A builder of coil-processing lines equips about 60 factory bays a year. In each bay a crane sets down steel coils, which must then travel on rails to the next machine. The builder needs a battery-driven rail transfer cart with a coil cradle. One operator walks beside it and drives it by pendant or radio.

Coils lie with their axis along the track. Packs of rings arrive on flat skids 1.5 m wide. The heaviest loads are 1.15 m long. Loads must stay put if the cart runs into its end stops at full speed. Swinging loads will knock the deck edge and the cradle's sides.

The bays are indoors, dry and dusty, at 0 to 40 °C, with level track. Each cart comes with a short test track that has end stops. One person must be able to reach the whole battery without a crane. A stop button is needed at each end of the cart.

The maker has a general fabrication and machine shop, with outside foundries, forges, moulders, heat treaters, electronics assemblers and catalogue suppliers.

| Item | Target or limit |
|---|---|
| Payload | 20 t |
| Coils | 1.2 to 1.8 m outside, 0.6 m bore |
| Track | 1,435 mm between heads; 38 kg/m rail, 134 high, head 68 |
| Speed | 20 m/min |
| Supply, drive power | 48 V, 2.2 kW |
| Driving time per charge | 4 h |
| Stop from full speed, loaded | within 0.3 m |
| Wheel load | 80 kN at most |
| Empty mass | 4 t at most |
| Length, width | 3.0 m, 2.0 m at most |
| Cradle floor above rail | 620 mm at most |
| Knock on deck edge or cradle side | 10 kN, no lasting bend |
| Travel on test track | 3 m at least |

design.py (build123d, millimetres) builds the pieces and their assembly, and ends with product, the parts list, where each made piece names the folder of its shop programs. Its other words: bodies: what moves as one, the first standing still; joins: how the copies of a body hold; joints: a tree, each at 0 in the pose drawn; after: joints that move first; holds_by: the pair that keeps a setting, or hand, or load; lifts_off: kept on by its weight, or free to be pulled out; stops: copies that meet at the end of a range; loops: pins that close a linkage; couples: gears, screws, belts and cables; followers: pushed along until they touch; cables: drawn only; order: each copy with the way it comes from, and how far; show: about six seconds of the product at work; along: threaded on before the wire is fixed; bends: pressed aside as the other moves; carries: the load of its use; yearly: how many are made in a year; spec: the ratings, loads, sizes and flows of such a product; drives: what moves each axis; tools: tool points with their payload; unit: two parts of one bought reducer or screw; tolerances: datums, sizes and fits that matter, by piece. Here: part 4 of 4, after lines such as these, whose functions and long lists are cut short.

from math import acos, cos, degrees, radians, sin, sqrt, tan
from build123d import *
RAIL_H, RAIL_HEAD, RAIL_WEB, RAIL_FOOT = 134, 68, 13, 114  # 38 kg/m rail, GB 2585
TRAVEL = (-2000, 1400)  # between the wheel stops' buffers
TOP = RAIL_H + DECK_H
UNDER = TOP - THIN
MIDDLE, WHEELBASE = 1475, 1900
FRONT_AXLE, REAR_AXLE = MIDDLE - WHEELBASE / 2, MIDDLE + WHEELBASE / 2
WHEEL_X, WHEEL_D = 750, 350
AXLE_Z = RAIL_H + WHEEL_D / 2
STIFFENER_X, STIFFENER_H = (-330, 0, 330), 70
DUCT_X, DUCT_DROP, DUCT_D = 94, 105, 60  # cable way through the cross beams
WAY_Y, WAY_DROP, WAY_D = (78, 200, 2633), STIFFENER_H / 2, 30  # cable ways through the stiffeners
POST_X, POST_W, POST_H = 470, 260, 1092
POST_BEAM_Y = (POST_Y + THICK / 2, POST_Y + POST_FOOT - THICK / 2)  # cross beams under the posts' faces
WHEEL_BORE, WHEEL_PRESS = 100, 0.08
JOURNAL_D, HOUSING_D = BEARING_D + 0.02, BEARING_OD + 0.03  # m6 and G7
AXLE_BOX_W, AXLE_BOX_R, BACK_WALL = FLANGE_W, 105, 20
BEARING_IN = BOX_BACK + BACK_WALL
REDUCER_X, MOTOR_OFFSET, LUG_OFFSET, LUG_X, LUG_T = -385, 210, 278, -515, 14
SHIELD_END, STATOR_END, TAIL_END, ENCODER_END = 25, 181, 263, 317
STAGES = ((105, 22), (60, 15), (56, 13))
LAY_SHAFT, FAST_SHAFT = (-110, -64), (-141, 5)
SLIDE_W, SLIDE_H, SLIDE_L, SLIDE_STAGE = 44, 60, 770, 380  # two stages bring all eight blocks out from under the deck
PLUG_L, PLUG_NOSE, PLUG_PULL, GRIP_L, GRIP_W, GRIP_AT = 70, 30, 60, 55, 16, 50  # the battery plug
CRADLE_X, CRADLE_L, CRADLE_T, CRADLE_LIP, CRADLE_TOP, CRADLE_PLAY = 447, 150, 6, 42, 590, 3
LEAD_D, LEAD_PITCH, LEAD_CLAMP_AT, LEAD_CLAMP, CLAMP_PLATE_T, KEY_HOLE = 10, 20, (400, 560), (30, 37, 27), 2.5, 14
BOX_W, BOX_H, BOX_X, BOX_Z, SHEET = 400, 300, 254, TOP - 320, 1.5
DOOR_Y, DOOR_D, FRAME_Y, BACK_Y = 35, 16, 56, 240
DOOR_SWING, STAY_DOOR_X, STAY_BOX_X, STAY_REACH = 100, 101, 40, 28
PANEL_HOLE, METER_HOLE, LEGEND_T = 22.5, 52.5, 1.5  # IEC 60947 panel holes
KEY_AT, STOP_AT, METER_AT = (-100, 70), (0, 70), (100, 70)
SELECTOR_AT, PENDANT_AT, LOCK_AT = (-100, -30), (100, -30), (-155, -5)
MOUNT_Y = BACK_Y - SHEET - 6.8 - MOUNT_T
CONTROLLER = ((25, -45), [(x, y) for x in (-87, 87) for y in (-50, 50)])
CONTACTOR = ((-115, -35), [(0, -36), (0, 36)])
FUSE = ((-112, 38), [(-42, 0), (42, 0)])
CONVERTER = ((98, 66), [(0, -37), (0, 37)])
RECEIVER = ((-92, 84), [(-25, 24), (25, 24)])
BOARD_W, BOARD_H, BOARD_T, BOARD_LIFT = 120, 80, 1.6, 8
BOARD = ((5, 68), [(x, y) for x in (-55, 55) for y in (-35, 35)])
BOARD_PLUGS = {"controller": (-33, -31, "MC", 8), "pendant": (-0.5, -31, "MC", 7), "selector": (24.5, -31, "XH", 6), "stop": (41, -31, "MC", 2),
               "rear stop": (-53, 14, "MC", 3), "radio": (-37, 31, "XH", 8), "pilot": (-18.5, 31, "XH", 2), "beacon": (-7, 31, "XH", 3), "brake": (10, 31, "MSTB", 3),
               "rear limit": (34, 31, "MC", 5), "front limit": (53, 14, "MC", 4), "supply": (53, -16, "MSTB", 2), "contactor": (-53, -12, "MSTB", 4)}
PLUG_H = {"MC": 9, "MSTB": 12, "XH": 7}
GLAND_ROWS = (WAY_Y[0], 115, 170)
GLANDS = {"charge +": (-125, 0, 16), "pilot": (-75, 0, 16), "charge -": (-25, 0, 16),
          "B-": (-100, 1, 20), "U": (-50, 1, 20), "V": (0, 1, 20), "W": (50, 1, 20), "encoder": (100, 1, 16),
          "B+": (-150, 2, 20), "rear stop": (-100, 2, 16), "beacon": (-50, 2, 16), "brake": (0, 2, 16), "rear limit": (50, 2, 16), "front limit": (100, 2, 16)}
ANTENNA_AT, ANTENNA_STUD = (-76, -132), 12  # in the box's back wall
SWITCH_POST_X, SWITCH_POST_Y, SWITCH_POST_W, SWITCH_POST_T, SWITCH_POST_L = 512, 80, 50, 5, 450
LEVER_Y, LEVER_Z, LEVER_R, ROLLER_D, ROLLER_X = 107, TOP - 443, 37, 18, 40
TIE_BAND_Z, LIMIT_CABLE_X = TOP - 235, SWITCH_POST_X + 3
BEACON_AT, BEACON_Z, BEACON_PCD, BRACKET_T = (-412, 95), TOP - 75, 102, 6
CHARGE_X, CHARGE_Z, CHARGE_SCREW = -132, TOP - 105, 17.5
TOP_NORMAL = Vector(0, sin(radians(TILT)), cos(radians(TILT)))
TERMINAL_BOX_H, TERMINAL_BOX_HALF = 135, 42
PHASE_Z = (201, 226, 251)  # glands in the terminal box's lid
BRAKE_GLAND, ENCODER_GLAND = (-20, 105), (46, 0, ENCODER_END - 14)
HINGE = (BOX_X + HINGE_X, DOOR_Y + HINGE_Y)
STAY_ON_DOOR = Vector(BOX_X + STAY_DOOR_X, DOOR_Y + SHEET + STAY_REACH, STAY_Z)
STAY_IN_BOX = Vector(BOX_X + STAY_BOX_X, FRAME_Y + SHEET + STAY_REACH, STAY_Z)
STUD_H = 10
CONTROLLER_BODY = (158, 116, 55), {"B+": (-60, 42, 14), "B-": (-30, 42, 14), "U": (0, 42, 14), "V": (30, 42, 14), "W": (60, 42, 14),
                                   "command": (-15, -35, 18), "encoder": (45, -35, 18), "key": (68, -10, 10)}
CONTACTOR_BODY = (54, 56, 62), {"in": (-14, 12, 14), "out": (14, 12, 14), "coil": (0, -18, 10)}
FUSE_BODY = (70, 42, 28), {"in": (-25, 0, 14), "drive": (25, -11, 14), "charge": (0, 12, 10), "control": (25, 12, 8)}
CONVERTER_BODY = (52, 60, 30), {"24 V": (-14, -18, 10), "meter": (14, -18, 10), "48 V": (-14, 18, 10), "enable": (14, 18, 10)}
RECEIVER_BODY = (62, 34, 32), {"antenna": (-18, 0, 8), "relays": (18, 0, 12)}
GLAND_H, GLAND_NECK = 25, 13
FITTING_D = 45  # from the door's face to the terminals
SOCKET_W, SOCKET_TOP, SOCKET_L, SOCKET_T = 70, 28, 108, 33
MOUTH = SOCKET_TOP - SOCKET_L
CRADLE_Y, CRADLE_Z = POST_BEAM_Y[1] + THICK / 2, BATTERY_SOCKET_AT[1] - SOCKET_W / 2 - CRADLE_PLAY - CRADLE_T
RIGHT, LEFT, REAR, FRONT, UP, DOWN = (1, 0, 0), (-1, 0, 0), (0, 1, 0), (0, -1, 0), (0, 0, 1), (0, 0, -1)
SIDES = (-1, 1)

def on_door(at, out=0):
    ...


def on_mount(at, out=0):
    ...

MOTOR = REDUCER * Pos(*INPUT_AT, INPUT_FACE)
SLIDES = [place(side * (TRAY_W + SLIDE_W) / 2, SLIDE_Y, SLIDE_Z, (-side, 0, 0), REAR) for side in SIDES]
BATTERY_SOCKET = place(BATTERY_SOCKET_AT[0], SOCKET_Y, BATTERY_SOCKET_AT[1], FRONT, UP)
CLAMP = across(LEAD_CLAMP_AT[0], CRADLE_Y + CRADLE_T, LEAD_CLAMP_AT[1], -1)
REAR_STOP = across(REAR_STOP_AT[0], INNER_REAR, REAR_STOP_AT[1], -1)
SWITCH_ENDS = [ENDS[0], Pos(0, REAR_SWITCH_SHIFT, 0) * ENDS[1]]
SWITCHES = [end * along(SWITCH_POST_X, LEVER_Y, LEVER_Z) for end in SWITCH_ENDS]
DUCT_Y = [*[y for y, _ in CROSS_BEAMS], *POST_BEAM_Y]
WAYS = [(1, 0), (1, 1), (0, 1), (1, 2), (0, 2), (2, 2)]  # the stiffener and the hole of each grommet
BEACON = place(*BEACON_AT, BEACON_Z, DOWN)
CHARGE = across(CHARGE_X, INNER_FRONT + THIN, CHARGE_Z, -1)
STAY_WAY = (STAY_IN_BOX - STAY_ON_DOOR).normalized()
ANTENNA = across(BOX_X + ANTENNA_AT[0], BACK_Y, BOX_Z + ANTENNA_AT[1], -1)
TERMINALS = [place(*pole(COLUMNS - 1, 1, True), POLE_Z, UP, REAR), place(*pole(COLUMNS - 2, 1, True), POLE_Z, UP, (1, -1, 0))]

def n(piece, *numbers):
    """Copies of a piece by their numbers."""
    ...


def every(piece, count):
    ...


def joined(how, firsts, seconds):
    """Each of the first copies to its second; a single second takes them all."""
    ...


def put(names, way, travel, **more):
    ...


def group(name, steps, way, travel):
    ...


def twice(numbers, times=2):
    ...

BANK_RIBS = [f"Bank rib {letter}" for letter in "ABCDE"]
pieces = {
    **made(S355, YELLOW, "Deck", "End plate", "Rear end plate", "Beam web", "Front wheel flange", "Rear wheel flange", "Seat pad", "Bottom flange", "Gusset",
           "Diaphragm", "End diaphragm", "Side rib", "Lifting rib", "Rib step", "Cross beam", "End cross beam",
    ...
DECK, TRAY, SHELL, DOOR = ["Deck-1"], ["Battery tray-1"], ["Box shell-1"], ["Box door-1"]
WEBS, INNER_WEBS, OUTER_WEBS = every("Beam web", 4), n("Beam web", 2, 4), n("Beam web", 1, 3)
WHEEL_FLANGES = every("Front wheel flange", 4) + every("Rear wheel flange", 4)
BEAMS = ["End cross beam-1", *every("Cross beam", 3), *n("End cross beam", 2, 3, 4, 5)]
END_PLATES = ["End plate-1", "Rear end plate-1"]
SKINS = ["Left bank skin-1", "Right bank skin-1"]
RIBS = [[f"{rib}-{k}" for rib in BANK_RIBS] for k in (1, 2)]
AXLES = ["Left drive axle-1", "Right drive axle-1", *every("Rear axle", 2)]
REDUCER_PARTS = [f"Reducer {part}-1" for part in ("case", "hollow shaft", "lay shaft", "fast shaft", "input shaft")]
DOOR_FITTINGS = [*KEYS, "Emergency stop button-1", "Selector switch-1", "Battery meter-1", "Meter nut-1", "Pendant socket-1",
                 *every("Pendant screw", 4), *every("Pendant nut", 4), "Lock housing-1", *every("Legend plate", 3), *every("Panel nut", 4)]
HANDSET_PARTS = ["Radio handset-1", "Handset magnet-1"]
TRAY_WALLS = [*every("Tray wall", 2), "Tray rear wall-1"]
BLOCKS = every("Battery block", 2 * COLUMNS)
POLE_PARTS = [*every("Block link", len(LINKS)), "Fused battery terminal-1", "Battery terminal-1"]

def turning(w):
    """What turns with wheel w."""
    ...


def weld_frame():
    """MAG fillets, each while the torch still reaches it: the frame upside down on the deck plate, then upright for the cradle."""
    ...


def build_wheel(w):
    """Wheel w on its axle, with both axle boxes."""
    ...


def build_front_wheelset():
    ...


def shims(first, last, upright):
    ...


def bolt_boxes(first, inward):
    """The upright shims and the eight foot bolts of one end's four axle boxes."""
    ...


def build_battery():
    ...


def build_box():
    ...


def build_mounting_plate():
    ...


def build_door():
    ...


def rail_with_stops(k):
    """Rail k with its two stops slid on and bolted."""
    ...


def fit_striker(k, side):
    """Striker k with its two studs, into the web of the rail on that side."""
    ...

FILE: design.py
def lay_track():
    steps = [{"put": ["Gauge rod-1"]}, put(n("Gauge rod nut", 3), RIGHT, 80), put(n("Gauge rod nut", 2), LEFT, 80), *rail_with_stops(1)]
    steps += group("rear rod", [{"put": ["Gauge rod-2"]}, put(n("Gauge rod nut", 6), LEFT, 80), put(n("Gauge rod nut", 7), RIGHT, 80)], RIGHT, 120)
    return steps + [put(n("Gauge rod nut", 1, 5), LEFT, 60), *rail_with_stops(2), put(n("Gauge rod nut", 4, 8), RIGHT, 60),
                    *fit_striker(1, 1), *fit_striker(2, -1)]


# Each weldment is painted after its last weld, and the cables are laid before the door is hung; the order has no steps for these
cart_steps = [
    *weld_frame(),
    put(every("Grommet", len(DUCT_Y)), FRONT, 30), put(every("Small grommet", len(WAYS)), RIGHT, 30),
    put(["Deck stud-1"], UP, 40), put(["Deck stud nut, thread lock-1"], DOWN, 30),
    put(["Charging socket-1"], REAR, 30), put(every("Socket screw, nylon patch", 2), REAR, 50),
    put(["Beacon base-1", "Beacon lens-1"], DOWN, 40), put(every("Beacon screw, nylon patch", 3), DOWN, 150),
    *[step for k, way in ((1, RIGHT), (2, LEFT)) for step in (
        put([f"Limit switch {part}-{k}" for part in ("body", "head", "lever")], way, 30), put(n("Switch screw, nylon patch", 2 * k - 1, 2 * k), way, 40))],
    {"put": every("Cable tie", 2), "in_place": "tied"},
    put(["Rear emergency stop button-1"], REAR, 70), {"put": ["Panel nut-5"], "path": [[0, -50, 0], [0, 0, -300]]},
    *[{"put": [name], "path": [[0, 25, 0], [0, 0, -70], [0, 100, 0]]} for name in ("Lead clamp-1", "Clamp plate-1")], put(["Clamp screw, nylon patch-1"], REAR, 120),
    *group("control box", build_box(), DOWN, 320), put(every("Box washer", 4), REAR, 20), put(every("Box bolt", 4), REAR, 40),
    put(every("Box nut", 4), FRONT, 30), *group("mounting plate", build_mounting_plate(), FRONT, 240), put(every("Plate nut", 4), FRONT, 30),
    put(["Thrust washer-1"], UP, 15),
    {"group": "door", "steps": build_door()}, {"put": ["@door"], "path": [[16, 0, 0], [0, -130, 0]]},
    put(["Clevis pin-1"], UP, 15), put(["Clevis pin-2"], DOWN, 15), put(["Clevis pin-4"], UP, 15), put(n("Pin clip", 1, 2, 4), LEFT, 8),
    put(shims(1, 16, False), DOWN, 30),
    *group("front wheelset", build_front_wheelset(), DOWN, 400), *bolt_boxes(1, 1),
    put(["Upper buffer-1"], FRONT, 80), put(["Torque spacer-1"], DOWN, 90), put(["Lower buffer-1"], DOWN, 40),
    put(["Torque washer-2"], FRONT, 80), put(["Torque bolt-1"], UP, 130), put(["Torque washer-1"], DOWN, 50), put(["Torque nut-1"], DOWN, 50),
    *group("battery", build_battery(), REAR, 850),
    put(n("Slide bolt, thread lock", 1, 2, 3, 4), LEFT, 30), put(n("Slide bolt, thread lock", 5, 6, 7, 8), RIGHT, 30),
    *group("left rear wheel", build_wheel(3), DOWN, 400), *group("right rear wheel", build_wheel(4), DOWN, 400), *bolt_boxes(9, -1),
    *group("crossbar", [{"put": ["Crossbar flange-1"]}, put(every("Crossbar tube", 4), TOP_NORMAL, 30),
                        put(every("Crossbar web", 2), TOP_NORMAL, 130), put(every("Crossbar cap", 2), TOP_NORMAL, 130),
                        put(["Crossbar flange-2"], TOP_NORMAL, 30)], TOP_NORMAL, 60),
    put(every("Crossbar screw", 4), TOP_NORMAL, 180),
    {"put": ["Battery plug-1"], "path": [[PLUG_NOSE + 15, 0, 0], [0, 0, CRADLE_LIP - CRADLE_T - 1], [0, 120, 0]]}, put(HANDSET_PARTS, REAR, 60),
]


def put_in(steps):
    return [name for step in steps for name in (put_in(step["steps"]) if "group" in step else step["put"]) if name[0] != "@"]


moving = {
    "front axle": [*turning(1), *turning(2), "Cross shaft-1", "Reducer hollow shaft-1", "Reducer key-1", "Reducer circlip-1",
                   *every("Coupling key", 4), *every("Gear coupling", 2)],
    "left rear wheel": turning(3), "right rear wheel": turning(4),
    "lay shaft": ["Reducer lay shaft-1"], "fast shaft": ["Reducer fast shaft-1"], "rotor": ["Motor rotor-1", "Reducer input shaft-1"],
    "door": [*DOOR, "Door gasket-1", "Stay lug-1", "Clevis pin-3", "Pin clip-3", *DOOR_FITTINGS], "stay": ["Door stay-1"],
    "lock": ["Lock insert-1", "Lock cam-1", "Cam washer-1", "Cam screw, nylon patch-1"],
    "left slide": ["Slide middle-1"], "right slide": ["Slide middle-2"], "battery plug": ["Battery plug-1"],
    "drawer": [*TRAY, *TRAY_WALLS, "Tray handle-1", "Tray pad-1", *every("Slide moving runner", 2), *every("Tray screw, thread lock", 8),
               *BLOCKS, *POLE_PARTS, "Battery socket-1", *n("Socket screw, nylon patch", 3, 4), *HANDSET_PARTS],
    "front limit lever": ["Limit switch lever-1"], "rear limit lever": ["Limit switch lever-2"],
}
on_cart = [name for name in put_in(cart_steps) if not any(name in body for body in moving.values())]

joins = [
    # the frame and cradle: MAG fillet welds. Plates are welded wherever they meet and the torch reaches; the list names the seams
    # that hold each one, and leaves out others, such as the ribs' and the post fronts' on the deck
    *[[*DECK, part, "weld"] for part in (
        *every("Deck stiffener", 3), *WEBS, *BEAMS, *END_PLATES, *every("Diaphragm", 8), *every("End diaphragm", 4),
        "Torque hanger-1", *every("Box hanger", 2), "Switch post-1", *every("Coil wedge", 2),
        *RIBS[0], *RIBS[1], *SKINS, *every("Bank wall", 2), *every("Front bank cap", 2), *every("Rear bank cap", 2),
        *every("Post side", 4), *every("Post back", 2))],
    *[[beam, web, "weld"] for beam in BEAMS for web in INNER_WEBS],
    *[[plate, web, "weld"] for plate in END_PLATES for web in WEBS],
    *joined("weld", every("Cross beam flange", 6), BEAMS[:6]),
    *joined("weld", every("Diaphragm", 8), twice(INNER_WEBS, 4)), *joined("weld", every("End diaphragm", 4), twice(INNER_WEBS)),
    *joined("weld", WHEEL_FLANGES, WEBS * 2), *joined("weld", WEBS, n("Bottom flange", 1, 1, 2, 2)),
    *joined("weld", WHEEL_FLANGES, n("Bottom flange", 1, 1, 2, 2) * 2),
    *joined("weld", every("Gusset", 8), n("Bottom flange", 1, 1, 2, 2) * 2),
    *joined("weld", every("Seat pad", 16), twice(WHEEL_FLANGES)), *joined("weld", every("Weld nut", 16), twice(WHEEL_FLANGES)),
    *[[carrier, flange, "weld"] for carrier in every("Slide carrier", 2) for flange in n("Cross beam flange", 5, 6)],
    *joined("weld", every("Side rib", 12), twice(OUTER_WEBS, 6)), *joined("weld", every("Lifting rib", 4), twice(OUTER_WEBS)),
    *joined("weld", every("Rib step", 4), twice(OUTER_WEBS)), *joined("weld", every("Rib step", 4), every("Lifting rib", 4)),
    ["Torque foot-1", "Torque hanger-1", "weld"], ["Plug cradle-1", BEAMS[-1], "weld"],
    *joined("weld", ["Switch post-2", "Stop panel-1"], ["Rear end plate-1"]),
    *joined("weld", ["Beacon bracket-1", "Socket pad-1"], ["End plate-1"]),
    *joined("weld", RIBS[0] + RIBS[1], twice(SKINS, len(BANK_RIBS))),
    *[join for part in ("Bank wall", "Front bank cap", "Rear bank cap", "Crossbar pad") for join in joined("weld", every(part, 2), SKINS)],
    *[join for part in ("Front bank cap", "Rear bank cap") for join in joined("weld", every(part, 2), every("Bank wall", 2))],
    *[join for part in ("Post front", "Post back", "Post cap") for join in joined("weld", every("Post side", 4), n(part, 1, 1, 2, 2))],
    *joined("weld", n("Post side", 1, 3), ["Post tie-1"]),
    *[[web, flange, "weld"] for web in every("Crossbar web", 2) for flange in every("Crossbar flange", 2)],
    *[[cap, web, "weld"] for cap in every("Crossbar cap", 2) for web in every("Crossbar web", 2)],
    *joined("weld", every("Crossbar tube", 4), ["Crossbar flange-1"]),
    *joined("weld", TRAY_WALLS, TRAY), *joined("weld", ["Tray handle-1", "Tray pad-1"], ["Tray rear wall-1"]),
    # the control box: TIG corner welds, dressed
    *joined("weld", ["Box floor-1", "Box roof-1", "Box frame-1"], SHELL), ["Stay lug-1", "Box door-1", "weld"], [*every("Seal lip", 2), "weld"],
    *joined("weld", ["Box floor-1", "Box roof-1", *every("Seal lip", 2), *every("Hinge lug", 2), "Stay lug-2"], ["Box frame-1"]),
    ["Door gasket-1", "Box door-1", "glue"], *joined("snap", every("Pin clip", 4), every("Clevis pin", 4)),
    *joined("linked", ["Switch key-1", "Spare key-1"], ["Key ring-1"]),
    # the wheelsets
    *joined("press", every("Wheel", 4), AXLES), *joined("press", every("Spacer sleeve", 4), AXLES),
    *joined("press", every("Bearing inner ring", 8), twice(AXLES)),
    *joined("snap", every("Bearing circlip", 8), twice(AXLES)), ["Reducer circlip-1", AXLES[0], "snap"],
    *joined("press", every("Box seal", 8), every("Axle box", 8)), *joined("press", every("Cover seal", 2), every("Through cover", 2)),
    *joined("press", every("Gear coupling", 2), AXLES[:2]), *joined("press", every("Gear coupling", 2), ["Cross shaft-1"]),
    # battery and cable ways
    *joined("rests", BLOCKS, TRAY), ["Handset magnet-1", "Tray rear wall-1", "magnet"],
    *joined("snap", every("Grommet", len(BEAMS)), BEAMS),
    *joined("snap", every("Small grommet", len(WAYS)), n("Deck stiffener", *[strip + 1 for strip, _ in WAYS])),
    *joined("tie", every("Cable tie", 2), every("Switch post", 2)),
]


def axle_hinge(name, body, y, z=AXLE_Z, x=0):
    return {"name": name, "type": "hinge", "on": "cart", "moves": body, "at": [x, y, z], "axis": list(RIGHT)}


# ---------------------------------------------------------------- wiring
# Rails
#   48 V: 8 blocks of 6 V, 210 Ah; 160 A fuse on the plus pole; 25 mm2 leads through the battery plug, which isolates the whole cart.
#   The fuse block gives 100 A to the contactor (150 A) and the controller (150 A peak), 40 A to the charging socket (2 x 6 mm2, 30 A)
#   and 5 A to the converter, the meter and the key switch.
#   Keyed 48 V: enables the converter and feeds the controller's key input.  The controller charges its capacitors from there,
#   checks that the contactor is not welded, and only then closes it.
#   24 V: DC converter, 4.2 A; fuses on the relay board of 0.5 A for the controls, 1 A for the contactor and 2 A for brake and beacon.
#   Safe 24 V: relay K3, held through one chain in series: the door's stop button, the rear one, the charging socket's pilot contacts, the
#   pendant's stop button (the caps of both sockets bridge their contacts) and the stop relay of the receiver, which is always fed.
#   K3 feeds the contactor's coil and the brake, so each of these cuts the drive and drops the brake, wherever the selector stands.
#   After that the controller starts only from neutral.  The handset must be awake in both modes; if the radio fails, the handset is
#   locked away and a bridging plug takes the place of the receiver's.
# Motor, 54 A rated, limited to 82 A: controller U, V, W, three 16 mm2 leads.  Encoder: controller's encoder socket, screened cable.
# Brake, 24 V 1.25 A: controller's brake driver, plug "brake", 2 x 1 mm2.  It lifts once the motor holds, and drops at standstill, after a
#   regenerative ramp of 1.1 s and 185 mm, or at any fault.  Its 16 N m are 1385 N m at the axle, inside the gearbox's 1500.
# Beacon and sounder, 0.2 A: with the brake, plug "beacon".  Contactor coil, 0.5 A: controller's contactor driver, plug "contactor".
# Stop buttons: plugs "stop" and "rear stop".  Pilot contacts: plug "pilot".
# Selector: plug "selector", behind the chain; one pole feeds the direction contacts of pendant or radio, the other takes that one's speed.
# Pendant socket and radio receiver: plugs "pendant" and "radio", each with stop contact, forward, back and 0 to 10 V for the speed.
#   K1 and K2 cancel the two commands if both are given; they and the speed go to the controller's command socket.
# Limit switches: plugs "front limit" and "rear limit", between those relays' contacts and the controller's inputs.
# All but the single 48 V leads and the motor's carry their conductors in one sheath
RED, ORANGE, DARK, PALE = "red rubber", "orange rubber", "black rubber", "grey rubber"
MOUNT_UNITS = {"controller": (CONTROLLER, CONTROLLER_BODY), "contactor": (CONTACTOR, CONTACTOR_BODY), "fuse": (FUSE, FUSE_BODY),
               "converter": (CONVERTER, CONVERTER_BODY), "receiver": (RECEIVER, RECEIVER_BODY)}
DUCT_Z, LOW_LANE, HIGH_LANE = UNDER - DUCT_DROP, BOX_Z + BOX_H / 2 + 48, UNDER - STIFFENER_H - 10
MOTOR_Y, BEHIND_BOX = FRONT_AXLE - MOTOR_OFFSET, BACK_Y - 25
FRONT_ROW, REAR_ROW = (MOUNT_Y - y for y in GLAND_ROWS[1:])
WAY_Z = UNDER - WAY_DROP


def cable(d, finish, *points, body="cart", tail=()):
    """Straight runs through the points, joined by bends of up to five diameters' radius. tail: the bodies that carry the last ends of runs."""
    points = [Vector(p) for p in points]
    runs = [b - a for a, b in zip(points, points[1:])]
    wants = [0, *[d * tan(radians(a.get_angle(b) / 2)) for a, b in zip(runs, runs[1:])], 0]
    share = [min(5, 0.98 * run.length / max(a + b, 0.1)) for run, a, b in zip(runs, wants, wants[1:])]
    cuts = [0, *[want * min(a, b) for want, a, b in zip(wants[1:], share, share[1:])], 0]
    through, bodies = [], iter([body] * (2 * len(runs) - len(tail)) + list(tail))
    for k, run in enumerate(runs):
        way = run.normalized()
        ends = [points[k] + way * cuts[k], points[k + 1] - way * cuts[k + 1]]
        through += [[next(bodies), [round(v, 2) for v in p], [round(v, 4) for v in way]] for p in ends]
    return {"d": d, "finish": finish, "through": through}


def inside(x, z, out):
    """A point in the control box, from the middle of the mounting plate's face."""
    return on_mount((x, z), out).position


def terminal(unit, name, rise=None):
    """A terminal or plug, and the point straight out from it where its cable turns."""
    if unit == "board":
        (x, z), (dx, dz, family, _) = BOARD[0], BOARD_PLUGS[name]
        top = BOARD_LIFT + BOARD_T + PLUG_H[family]
    else:
        ((x, z), _), (body, studs) = MOUNT_UNITS[unit]
        (dx, dz, _), top = studs[name], body[2] + STUD_H
    return [inside(x + dx, z + dz, out) for out in ([top, rise] if rise else [top])]


def gland_x(name):
    return BOX_X + GLANDS[name][0]


def gland(name, below, z):
    """Up through a gland in the box's roof, from so far below the roof to the height z."""
    roof = BOX_Z + BOX_H / 2
    return [(gland_x(name), GLAND_ROWS[GLANDS[name][1]], height) for height in (roof - below, roof + GLAND_H - 3, z)]


def on(spot, *point):
    return (spot * Pos(*point)).position


def battery_lead(k):
    """From ahead of the first cross beam through all the grommets and the clamp, and round a short loop into the battery plug."""
    end = on(BATTERY_SOCKET, SIDES[k] * CHARGE_SCREW, MOUTH - PLUG_L, SOCKET_T / 2)
    held = on(CLAMP, 0, -SIDES[k] * LEAD_PITCH / 2, LEAD_CLAMP[2] / 2)
    x, y, z, loop = DUCT_X + SIDES[k] * 15, CRADLE_Y + 70 - 22 * k, DUCT_Z + 3, end.X + 110 - 28 * k
    return [(x, FRONT_AXLE - 60, z), (x, y, z), (DUCT_X + 130, (y + held.Y) / 2, held.Z), held - Vector(70, 0, 0), (loop, held.Y, held.Z), (loop, end.Y, end.Z), end]


def tray_lead(k, finish):
    """From a terminal over the blocks' lids to the battery socket, all inside the drawer."""
    start, end = on(TERMINALS[k], 0, 40, 7), on(BATTERY_SOCKET, SIDES[k] * CHARGE_SCREW, SOCKET_TOP, SOCKET_T / 2)
    return cable(LEAD_D, finish, start, on(TERMINALS[k], 0, (76, 62)[k], 7), end - Vector(58, 0, 0), end, body="drawer")


def socket_lead(k, name):
    """From a gland through the middle stiffener and down into the charging socket."""
    z, end = WAY_Z + 6.5 * (k - 1), on(CHARGE, (k - 1) * CHARGE_SCREW, SOCKET_TOP, SOCKET_T / 2)
    return [*gland(name, 38, z), (-40, WAY_Y[0], z), (end.X, end.Y, z), end]


def down_the_post(k):
    """Under the cable tie and into a limit switch."""
    return [*[on(SWITCH_ENDS[k], LIMIT_CABLE_X, LEVER_Y, z) for z in (TIE_BAND_Z + 60, TIE_BAND_Z - 30)], on(SWITCHES[k], 0, 125, 12), on(SWITCHES[k], 0, 90, 12)]


def phase(k):
    name = "UVW"[k]
    x, end = gland_x(name), on(MOTOR, 0, TERMINAL_BOX_H + 12, PHASE_Z[2 - k])
    z = end.Z + 40 + 20 * k
    return cable(8.5, ORANGE, *terminal("controller", name, FRONT_ROW), *gland(name, 45, HIGH_LANE), (x, BEHIND_BOX, HIGH_LANE),
                 (x, MOTOR_Y, z), (end.X, MOTOR_Y, z), end)


def door_lead(k, unit, name, at, depth, behind):
    """To the hinge side, down a slack loop and up the door to a fitting."""
    out, x, drop = 62 + 7 * k, BOX_W / 2 - 40 - 6 * k, -BOX_H / 2 + 45
    start = terminal(unit, name, out)
    points = [*start, inside(x, start[0].Z - BOX_Z, out), inside(x, drop, out),
              *[on_door(p, -behind).position for p in ((x, drop), (x, at[1]), at)], on_door(at, -depth).position]
    return cable(4, PALE, *points, tail=["door"] * 6)


DOOR_LEADS = [("converter", "meter", METER_AT, FITTING_D, 60), ("board", "stop", STOP_AT, FITTING_D, 65),
              ("converter", "enable", KEY_AT, FITTING_D, 70), ("board", "selector", SELECTOR_AT, FITTING_D, 65),
              ("board", "pendant", PENDANT_AT, 28, 60)]
brake_gland, encoder_gland = on(MOTOR, *BRAKE_GLAND, TAIL_END + 10), on(MOTOR, *ENCODER_GLAND)
cables = [
    # battery, plug, fuse, contactor, controller
    tray_lead(0, RED), tray_lead(1, DARK),
    cable(LEAD_D, RED, *terminal("fuse", "in"), *gland("B+", 45, DUCT_Z + 3), (DUCT_X - 28, BACK_Y - 5, DUCT_Z + 3), (DUCT_X - 28, BACK_Y + 90, DUCT_Z + 3),
          *battery_lead(0), tail=["battery plug"] * 3),
    cable(LEAD_D, DARK, *terminal("controller", "B-", FRONT_ROW), *gland("B-", 45, HIGH_LANE), (gland_x("B-"), BACK_Y + 90, HIGH_LANE),
          *battery_lead(1), tail=["battery plug"] * 3),
    cable(LEAD_D, RED, *terminal("fuse", "drive", 108), *terminal("contactor", "in", 108)[::-1]),
    cable(LEAD_D, RED, *terminal("contactor", "out", 108), *terminal("controller", "B+", 108)[::-1]),
    # motor, encoder, brake
    *[phase(k) for k in range(3)],
    cable(7, PALE, *terminal("controller", "encoder", FRONT_ROW), inside(GLANDS["encoder"][0] + 8, 0, FRONT_ROW), *gland("encoder", 45, HIGH_LANE),
          (gland_x("encoder"), BEHIND_BOX, HIGH_LANE), (gland_x("encoder"), MOTOR_Y + 85, AXLE_Z + 120), encoder_gland + Vector(0, 40, 120),
          encoder_gland + Vector(0, 40, 0), encoder_gland),
    cable(5, DARK, *terminal("board", "brake", REAR_ROW - 12), *gland("brake", 25, LOW_LANE), (BOX_X - 25, BEHIND_BOX, LOW_LANE), (BOX_X - 25, BACK_Y + 22, LOW_LANE),
          (BOX_X - 25, brake_gland.Y, brake_gland.Z), brake_gland),
    # charging socket
    cable(6, RED, *terminal("fuse", "charge", 85), inside(-125, 100, 105), *socket_lead(0, "charge +")),
    cable(4, DARK, *terminal("board", "pilot", 80), inside(-75, 108, 90), *socket_lead(1, "pilot")),
    cable(6, DARK, *terminal("controller", "B-"), inside(-12, 30, 88), inside(-25, 112, 92), *socket_lead(2, "charge -")),
    # antenna, beacon, limit switches
    cable(3, DARK, *terminal("receiver", "antenna", 72), inside(-178, 84, 72), inside(-178, ANTENNA_AT[1], 25), inside(*ANTENNA_AT, 25),
          on(ANTENNA, 0, 0, -ANTENNA_STUD)),
    cable(5, DARK, *terminal("board", "beacon", REAR_ROW), *gland("beacon", 25, LOW_LANE - 6), (BOX_X - 75, WAY_Y[1], LOW_LANE - 6),
          (DUCT_X - 45, WAY_Y[1], LOW_LANE - 6), (DUCT_X - 45, WAY_Y[1], WAY_Z), (BEACON_AT[0], WAY_Y[1], WAY_Z), (*BEACON_AT, WAY_Z), BEACON.position),
    cable(5, PALE, *terminal("board", "front limit", REAR_ROW), *gland("front limit", 32, LOW_LANE), (LIMIT_CABLE_X + 10, GLAND_ROWS[2], LOW_LANE),
          (LIMIT_CABLE_X, LEVER_Y, LOW_LANE), *down_the_post(0)),
    cable(5, PALE, *terminal("board", "rear limit", REAR_ROW), *gland("rear limit", 30, LOW_LANE), (BOX_X + 25, BEHIND_BOX, LOW_LANE),
          (BOX_X + 25, BACK_Y + 130, DUCT_Z + 17), (DUCT_X, FRONT_AXLE - 60, DUCT_Z + 17), (DUCT_X, WAY_Y[2], DUCT_Z + 17), (DUCT_X - 55, WAY_Y[2], WAY_Z),
          (STIFFENER_X[0] - 50, WAY_Y[2], WAY_Z), (SWITCH_POST_W - SWITCH_POST_X, WAY_Y[2] - 20, WAY_Z), (-SWITCH_POST_X - 25, WAY_Y[2] - 20, WAY_Z),
          (-LIMIT_CABLE_X - 10, WAY_Y[2] + 20, LOW_LANE), *down_the_post(1)),
    # rear stop button
    cable(5, PALE, *terminal("board", "rear stop", 76), inside(GLANDS["rear stop"][0], 100, 76), *gland("rear stop", 28, DUCT_Z + 6),
          (gland_x("rear stop"), BEHIND_BOX + 10, DUCT_Z + 6), (gland_x("rear stop"), BACK_Y + 90, DUCT_Z - 17), (DUCT_X, FRONT_AXLE - 60, DUCT_Z - 17),
          (DUCT_X, REAR_AXLE + 30, DUCT_Z - 17), (DUCT_X + 7, POST_BEAM_Y[1] - 30, DUCT_Z + 17), (DUCT_X + 7, WAY_Y[2], DUCT_Z + 17),
          (STIFFENER_X[2] - 70, WAY_Y[2], WAY_Z), (STIFFENER_X[2] + 70, WAY_Y[2], WAY_Z),
          on(REAR_STOP, 0, 0, -FITTING_D - 32), on(REAR_STOP, 0, 0, -FITTING_D - LEGEND_T)),
    # control wiring in the box
    cable(3, RED, *terminal("fuse", "control"), inside(-65, 68, 48), inside(60, 70, 55), *terminal("converter", "48 V")),
    cable(3, RED, *terminal("converter", "enable"), inside(128, 70, 50), inside(126, 10, 50), inside(118, -40, 88), *terminal("controller", "key", 88)[::-1]),
    cable(3, DARK, *terminal("controller", "B-"), inside(11, 20, 62), inside(15, 55, 50), inside(60, 62, 52), *terminal("converter", "48 V")),
    cable(4, PALE, *terminal("converter", "24 V", 54), *terminal("board", "supply", 54)[::-1]),
    cable(4, PALE, *terminal("receiver", "relays", 56), *terminal("board", "radio", 56)[::-1]),
    cable(4, PALE, *terminal("board", "contactor", 50), inside(-62, 25, 66), inside(-72, -30, 88), *terminal("contactor", "coil", 88)[::-1]),
    cable(4, PALE, *terminal("board", "controller", 82), inside(-20, -30, 82), *terminal("controller", "command", 82)[::-1]),
    *[door_lead(k, *lead) for k, lead in enumerate(DOOR_LEADS)],
]

WHEEL_SPEED = 109  # degrees a second: 20 m/min
TURN_PER_MM = degrees(2 / WHEEL_D)
ROLLING = {"friction": True, "planet": True}
# the drawer's stages: joint, what carries it, its runner and slide, and what moves first
SLIDE_STAGES = [("left slide", "cart", "fixed", 1, {}), ("drawer", "left slide", "moving", 1, {}),
                ("right slide", "cart", "fixed", 2, {"drawer": SLIDE_STAGE})]
product = {
    "name": "Battery rail transfer cart with coil cradle",
    "yearly": 60,
    "pieces": pieces,
    "bodies": {"track": put_in(lay_track()), "cart": on_cart, **moving},
    "joins": joins,
    "joints": [
        {"name": "travel", "type": "slide", "on": "track", "moves": "cart", "at": [0, MIDDLE, RAIL_H], "axis": list(REAR),
         "range": list(TRAVEL), "lifts_off": True},
        axle_hinge("front axle", "front axle", FRONT_AXLE),
        axle_hinge("left rear wheel", "left rear wheel", REAR_AXLE, x=-WHEEL_X),
        axle_hinge("right rear wheel", "right rear wheel", REAR_AXLE, x=WHEEL_X),
        axle_hinge("lay shaft", "lay shaft", FRONT_AXLE + LAY_SHAFT[0], AXLE_Z + LAY_SHAFT[1], REDUCER_X),
        axle_hinge("fast shaft", "fast shaft", FRONT_AXLE + FAST_SHAFT[0], AXLE_Z + FAST_SHAFT[1], REDUCER_X),
        axle_hinge("motor", "rotor", FRONT_AXLE - MOTOR_OFFSET, x=REDUCER_X),
        {"name": "door", "type": "hinge", "on": "cart", "moves": "door", "at": [*HINGE, BOX_Z], "axis": list(UP),
         "range": [0, DOOR_SWING], "after": {"lock": 90}, "holds_by": "hand"},
        # the stay swings only as far as its slot's pin leads it
        {"name": "stay", "type": "hinge", "on": "door", "moves": "stay", "at": list(STAY_ON_DOOR), "axis": list(UP)},
        {"name": "lock", "type": "hinge", "on": "door", "moves": "lock", "at": list(on_door(LOCK_AT).position), "axis": list(REAR),
         "range": [0, 90], "holds_by": ["Lock insert-1", "Lock housing-1"]},
        # the plug's sprung contacts keep it in; pulled, it lies in the cradle, against the horn
        {"name": "battery plug", "type": "slide", "on": "cart", "moves": "battery plug", "at": list(on(BATTERY_SOCKET, 0, MOUTH, SOCKET_T / 2)),
         "axis": list(RIGHT), "range": [0, PLUG_PULL], "holds_by": ["Battery plug-1", "Battery socket-1"]},
        *[{"name": name, "type": "slide", "on": carrier, "moves": name, "at": list(SLIDES[k - 1].position), "axis": list(REAR),
           "range": [0, SLIDE_STAGE], "after": {"battery plug": PLUG_PULL, **first}, "holds_by": [f"Slide {runner} runner-{k}", f"Slide middle-{k}"]}
          for name, carrier, runner, k, first in SLIDE_STAGES],
        # the levers spring back to the middle from both sides; the strikers only push them this way
        *[{"name": name, "type": "hinge", "on": "cart", "moves": name, "at": list(spot.position), "axis": list(way), "range": [0, 70]}
          for name, spot, way in zip(("front limit lever", "rear limit lever"), SWITCHES, (RIGHT, LEFT))],
    ],
    "stops": [{"joint": "travel", "at": TRAVEL[0], "between": ["Wheel-1", "Stop buffer-1"]},
              {"joint": "travel", "at": TRAVEL[1], "between": ["Wheel-3", "Stop buffer-3"]},
              *[{"joint": name, "at": at, "between": [f"Slide {runner} runner-{k}", f"Slide middle-{k}"]}
                for name, _, runner, k, _ in SLIDE_STAGES for at in (0, SLIDE_STAGE)],
              {"joint": "battery plug", "at": 0, "between": ["Battery plug-1", "Battery socket-1"]},
              {"joint": "battery plug", "at": PLUG_PULL, "between": ["Battery plug-1", "Plug cradle-1"]},
              {"joint": "door", "at": DOOR_SWING, "between": ["Door stay-1", "Clevis pin-4"]}],
    "loops": [{"between": ["stay", "cart"], "type": "slot", "at": list(STAY_IN_BOX), "axis": list(UP), "along": list(STAY_WAY)}],
    "couples": [
        {"follows": "travel", "drive": "front axle", "ratio": -1 / TURN_PER_MM, "between": ["Rail-1", "Wheel-1"], **ROLLING},
        {"follows": "left rear wheel", "drive": "travel", "ratio": -TURN_PER_MM, "between": ["Wheel-3", "Rail-1"], **ROLLING},
        {"follows": "right rear wheel", "drive": "travel", "ratio": -TURN_PER_MM, "between": ["Wheel-4", "Rail-2"], **ROLLING},
        *[{"follows": follows, "drive": drive, "ratio": -wheel / pinion, "between": [small, large], "unit": True}
          for follows, drive, (wheel, pinion), small, large in zip(("lay shaft", "fast shaft", "motor"), ("front axle", "lay shaft", "fast shaft"),
                                                                   STAGES, REDUCER_PARTS[2:], REDUCER_PARTS[1:])],
    ],
    "followers": [{"joint": name, "between": [f"Limit switch lever-{k}", f"Limit striker-{k}"], "toward": -1}
                  for k, name in ((1, "front limit lever"), (2, "rear limit lever"))],
    "bends": [["Door gasket-1", lip] for lip in every("Seal lip", 2)],
    "drives": [{"joint": "front axle", "by": ["Motor stator-1", "Motor rotor-1"], "rated": 980, "peak": 1500, "speed": WHEEL_SPEED, "brake": True}],
    "tools": [{"on": "Deck-1", "at": [0, MIDDLE, TOP], "payload_kg": 20000}],
    "carries": [{"on": SKINS, "newtons": 196000}],
    "tolerances": {
        "Axle box": {"datums": [[AXLE_BOX_R - 5, 0, AXLE_BOX_W], [HOUSING_D / 2, 0, BACK_WALL + 20]],
                     "features": [{"at": [HOUSING_D / 2, 0, BACK_WALL + 20], "size": "JS7", "ra": 1.6}]},
        "Wheel": {"features": [{"at": [-WHEEL_BORE / 2, 0, 0], "size": "H7", "ra": 1.6}]},
        **{axle: {"features": [{"at": [-JOURNAL_D / 2, 0, way * (BEARING_IN + 20)], "size": "js6", "ra": 0.8} for way in SIDES]}
           for axle in ("Left drive axle", "Right drive axle", "Rear axle")}},
    "cables": cables,
    "order": [*lay_track(), *group("cart", cart_steps, UP, 300)],
    "show": [{"light": True, "seconds": 0.5},
             *[{"move": {"front axle": -0.9 * end * TURN_PER_MM}, "seconds": seconds} for end, seconds in zip(TRAVEL, (2, 3))],
             {"move": {"front axle": 0}, "seconds": 1.5}],
    "spec": {"grams": 3600000 + 628000, "volts": 48, "watts": 2200, "run_hours": 4, "size": [None, None, TOP + POST_H]},
}
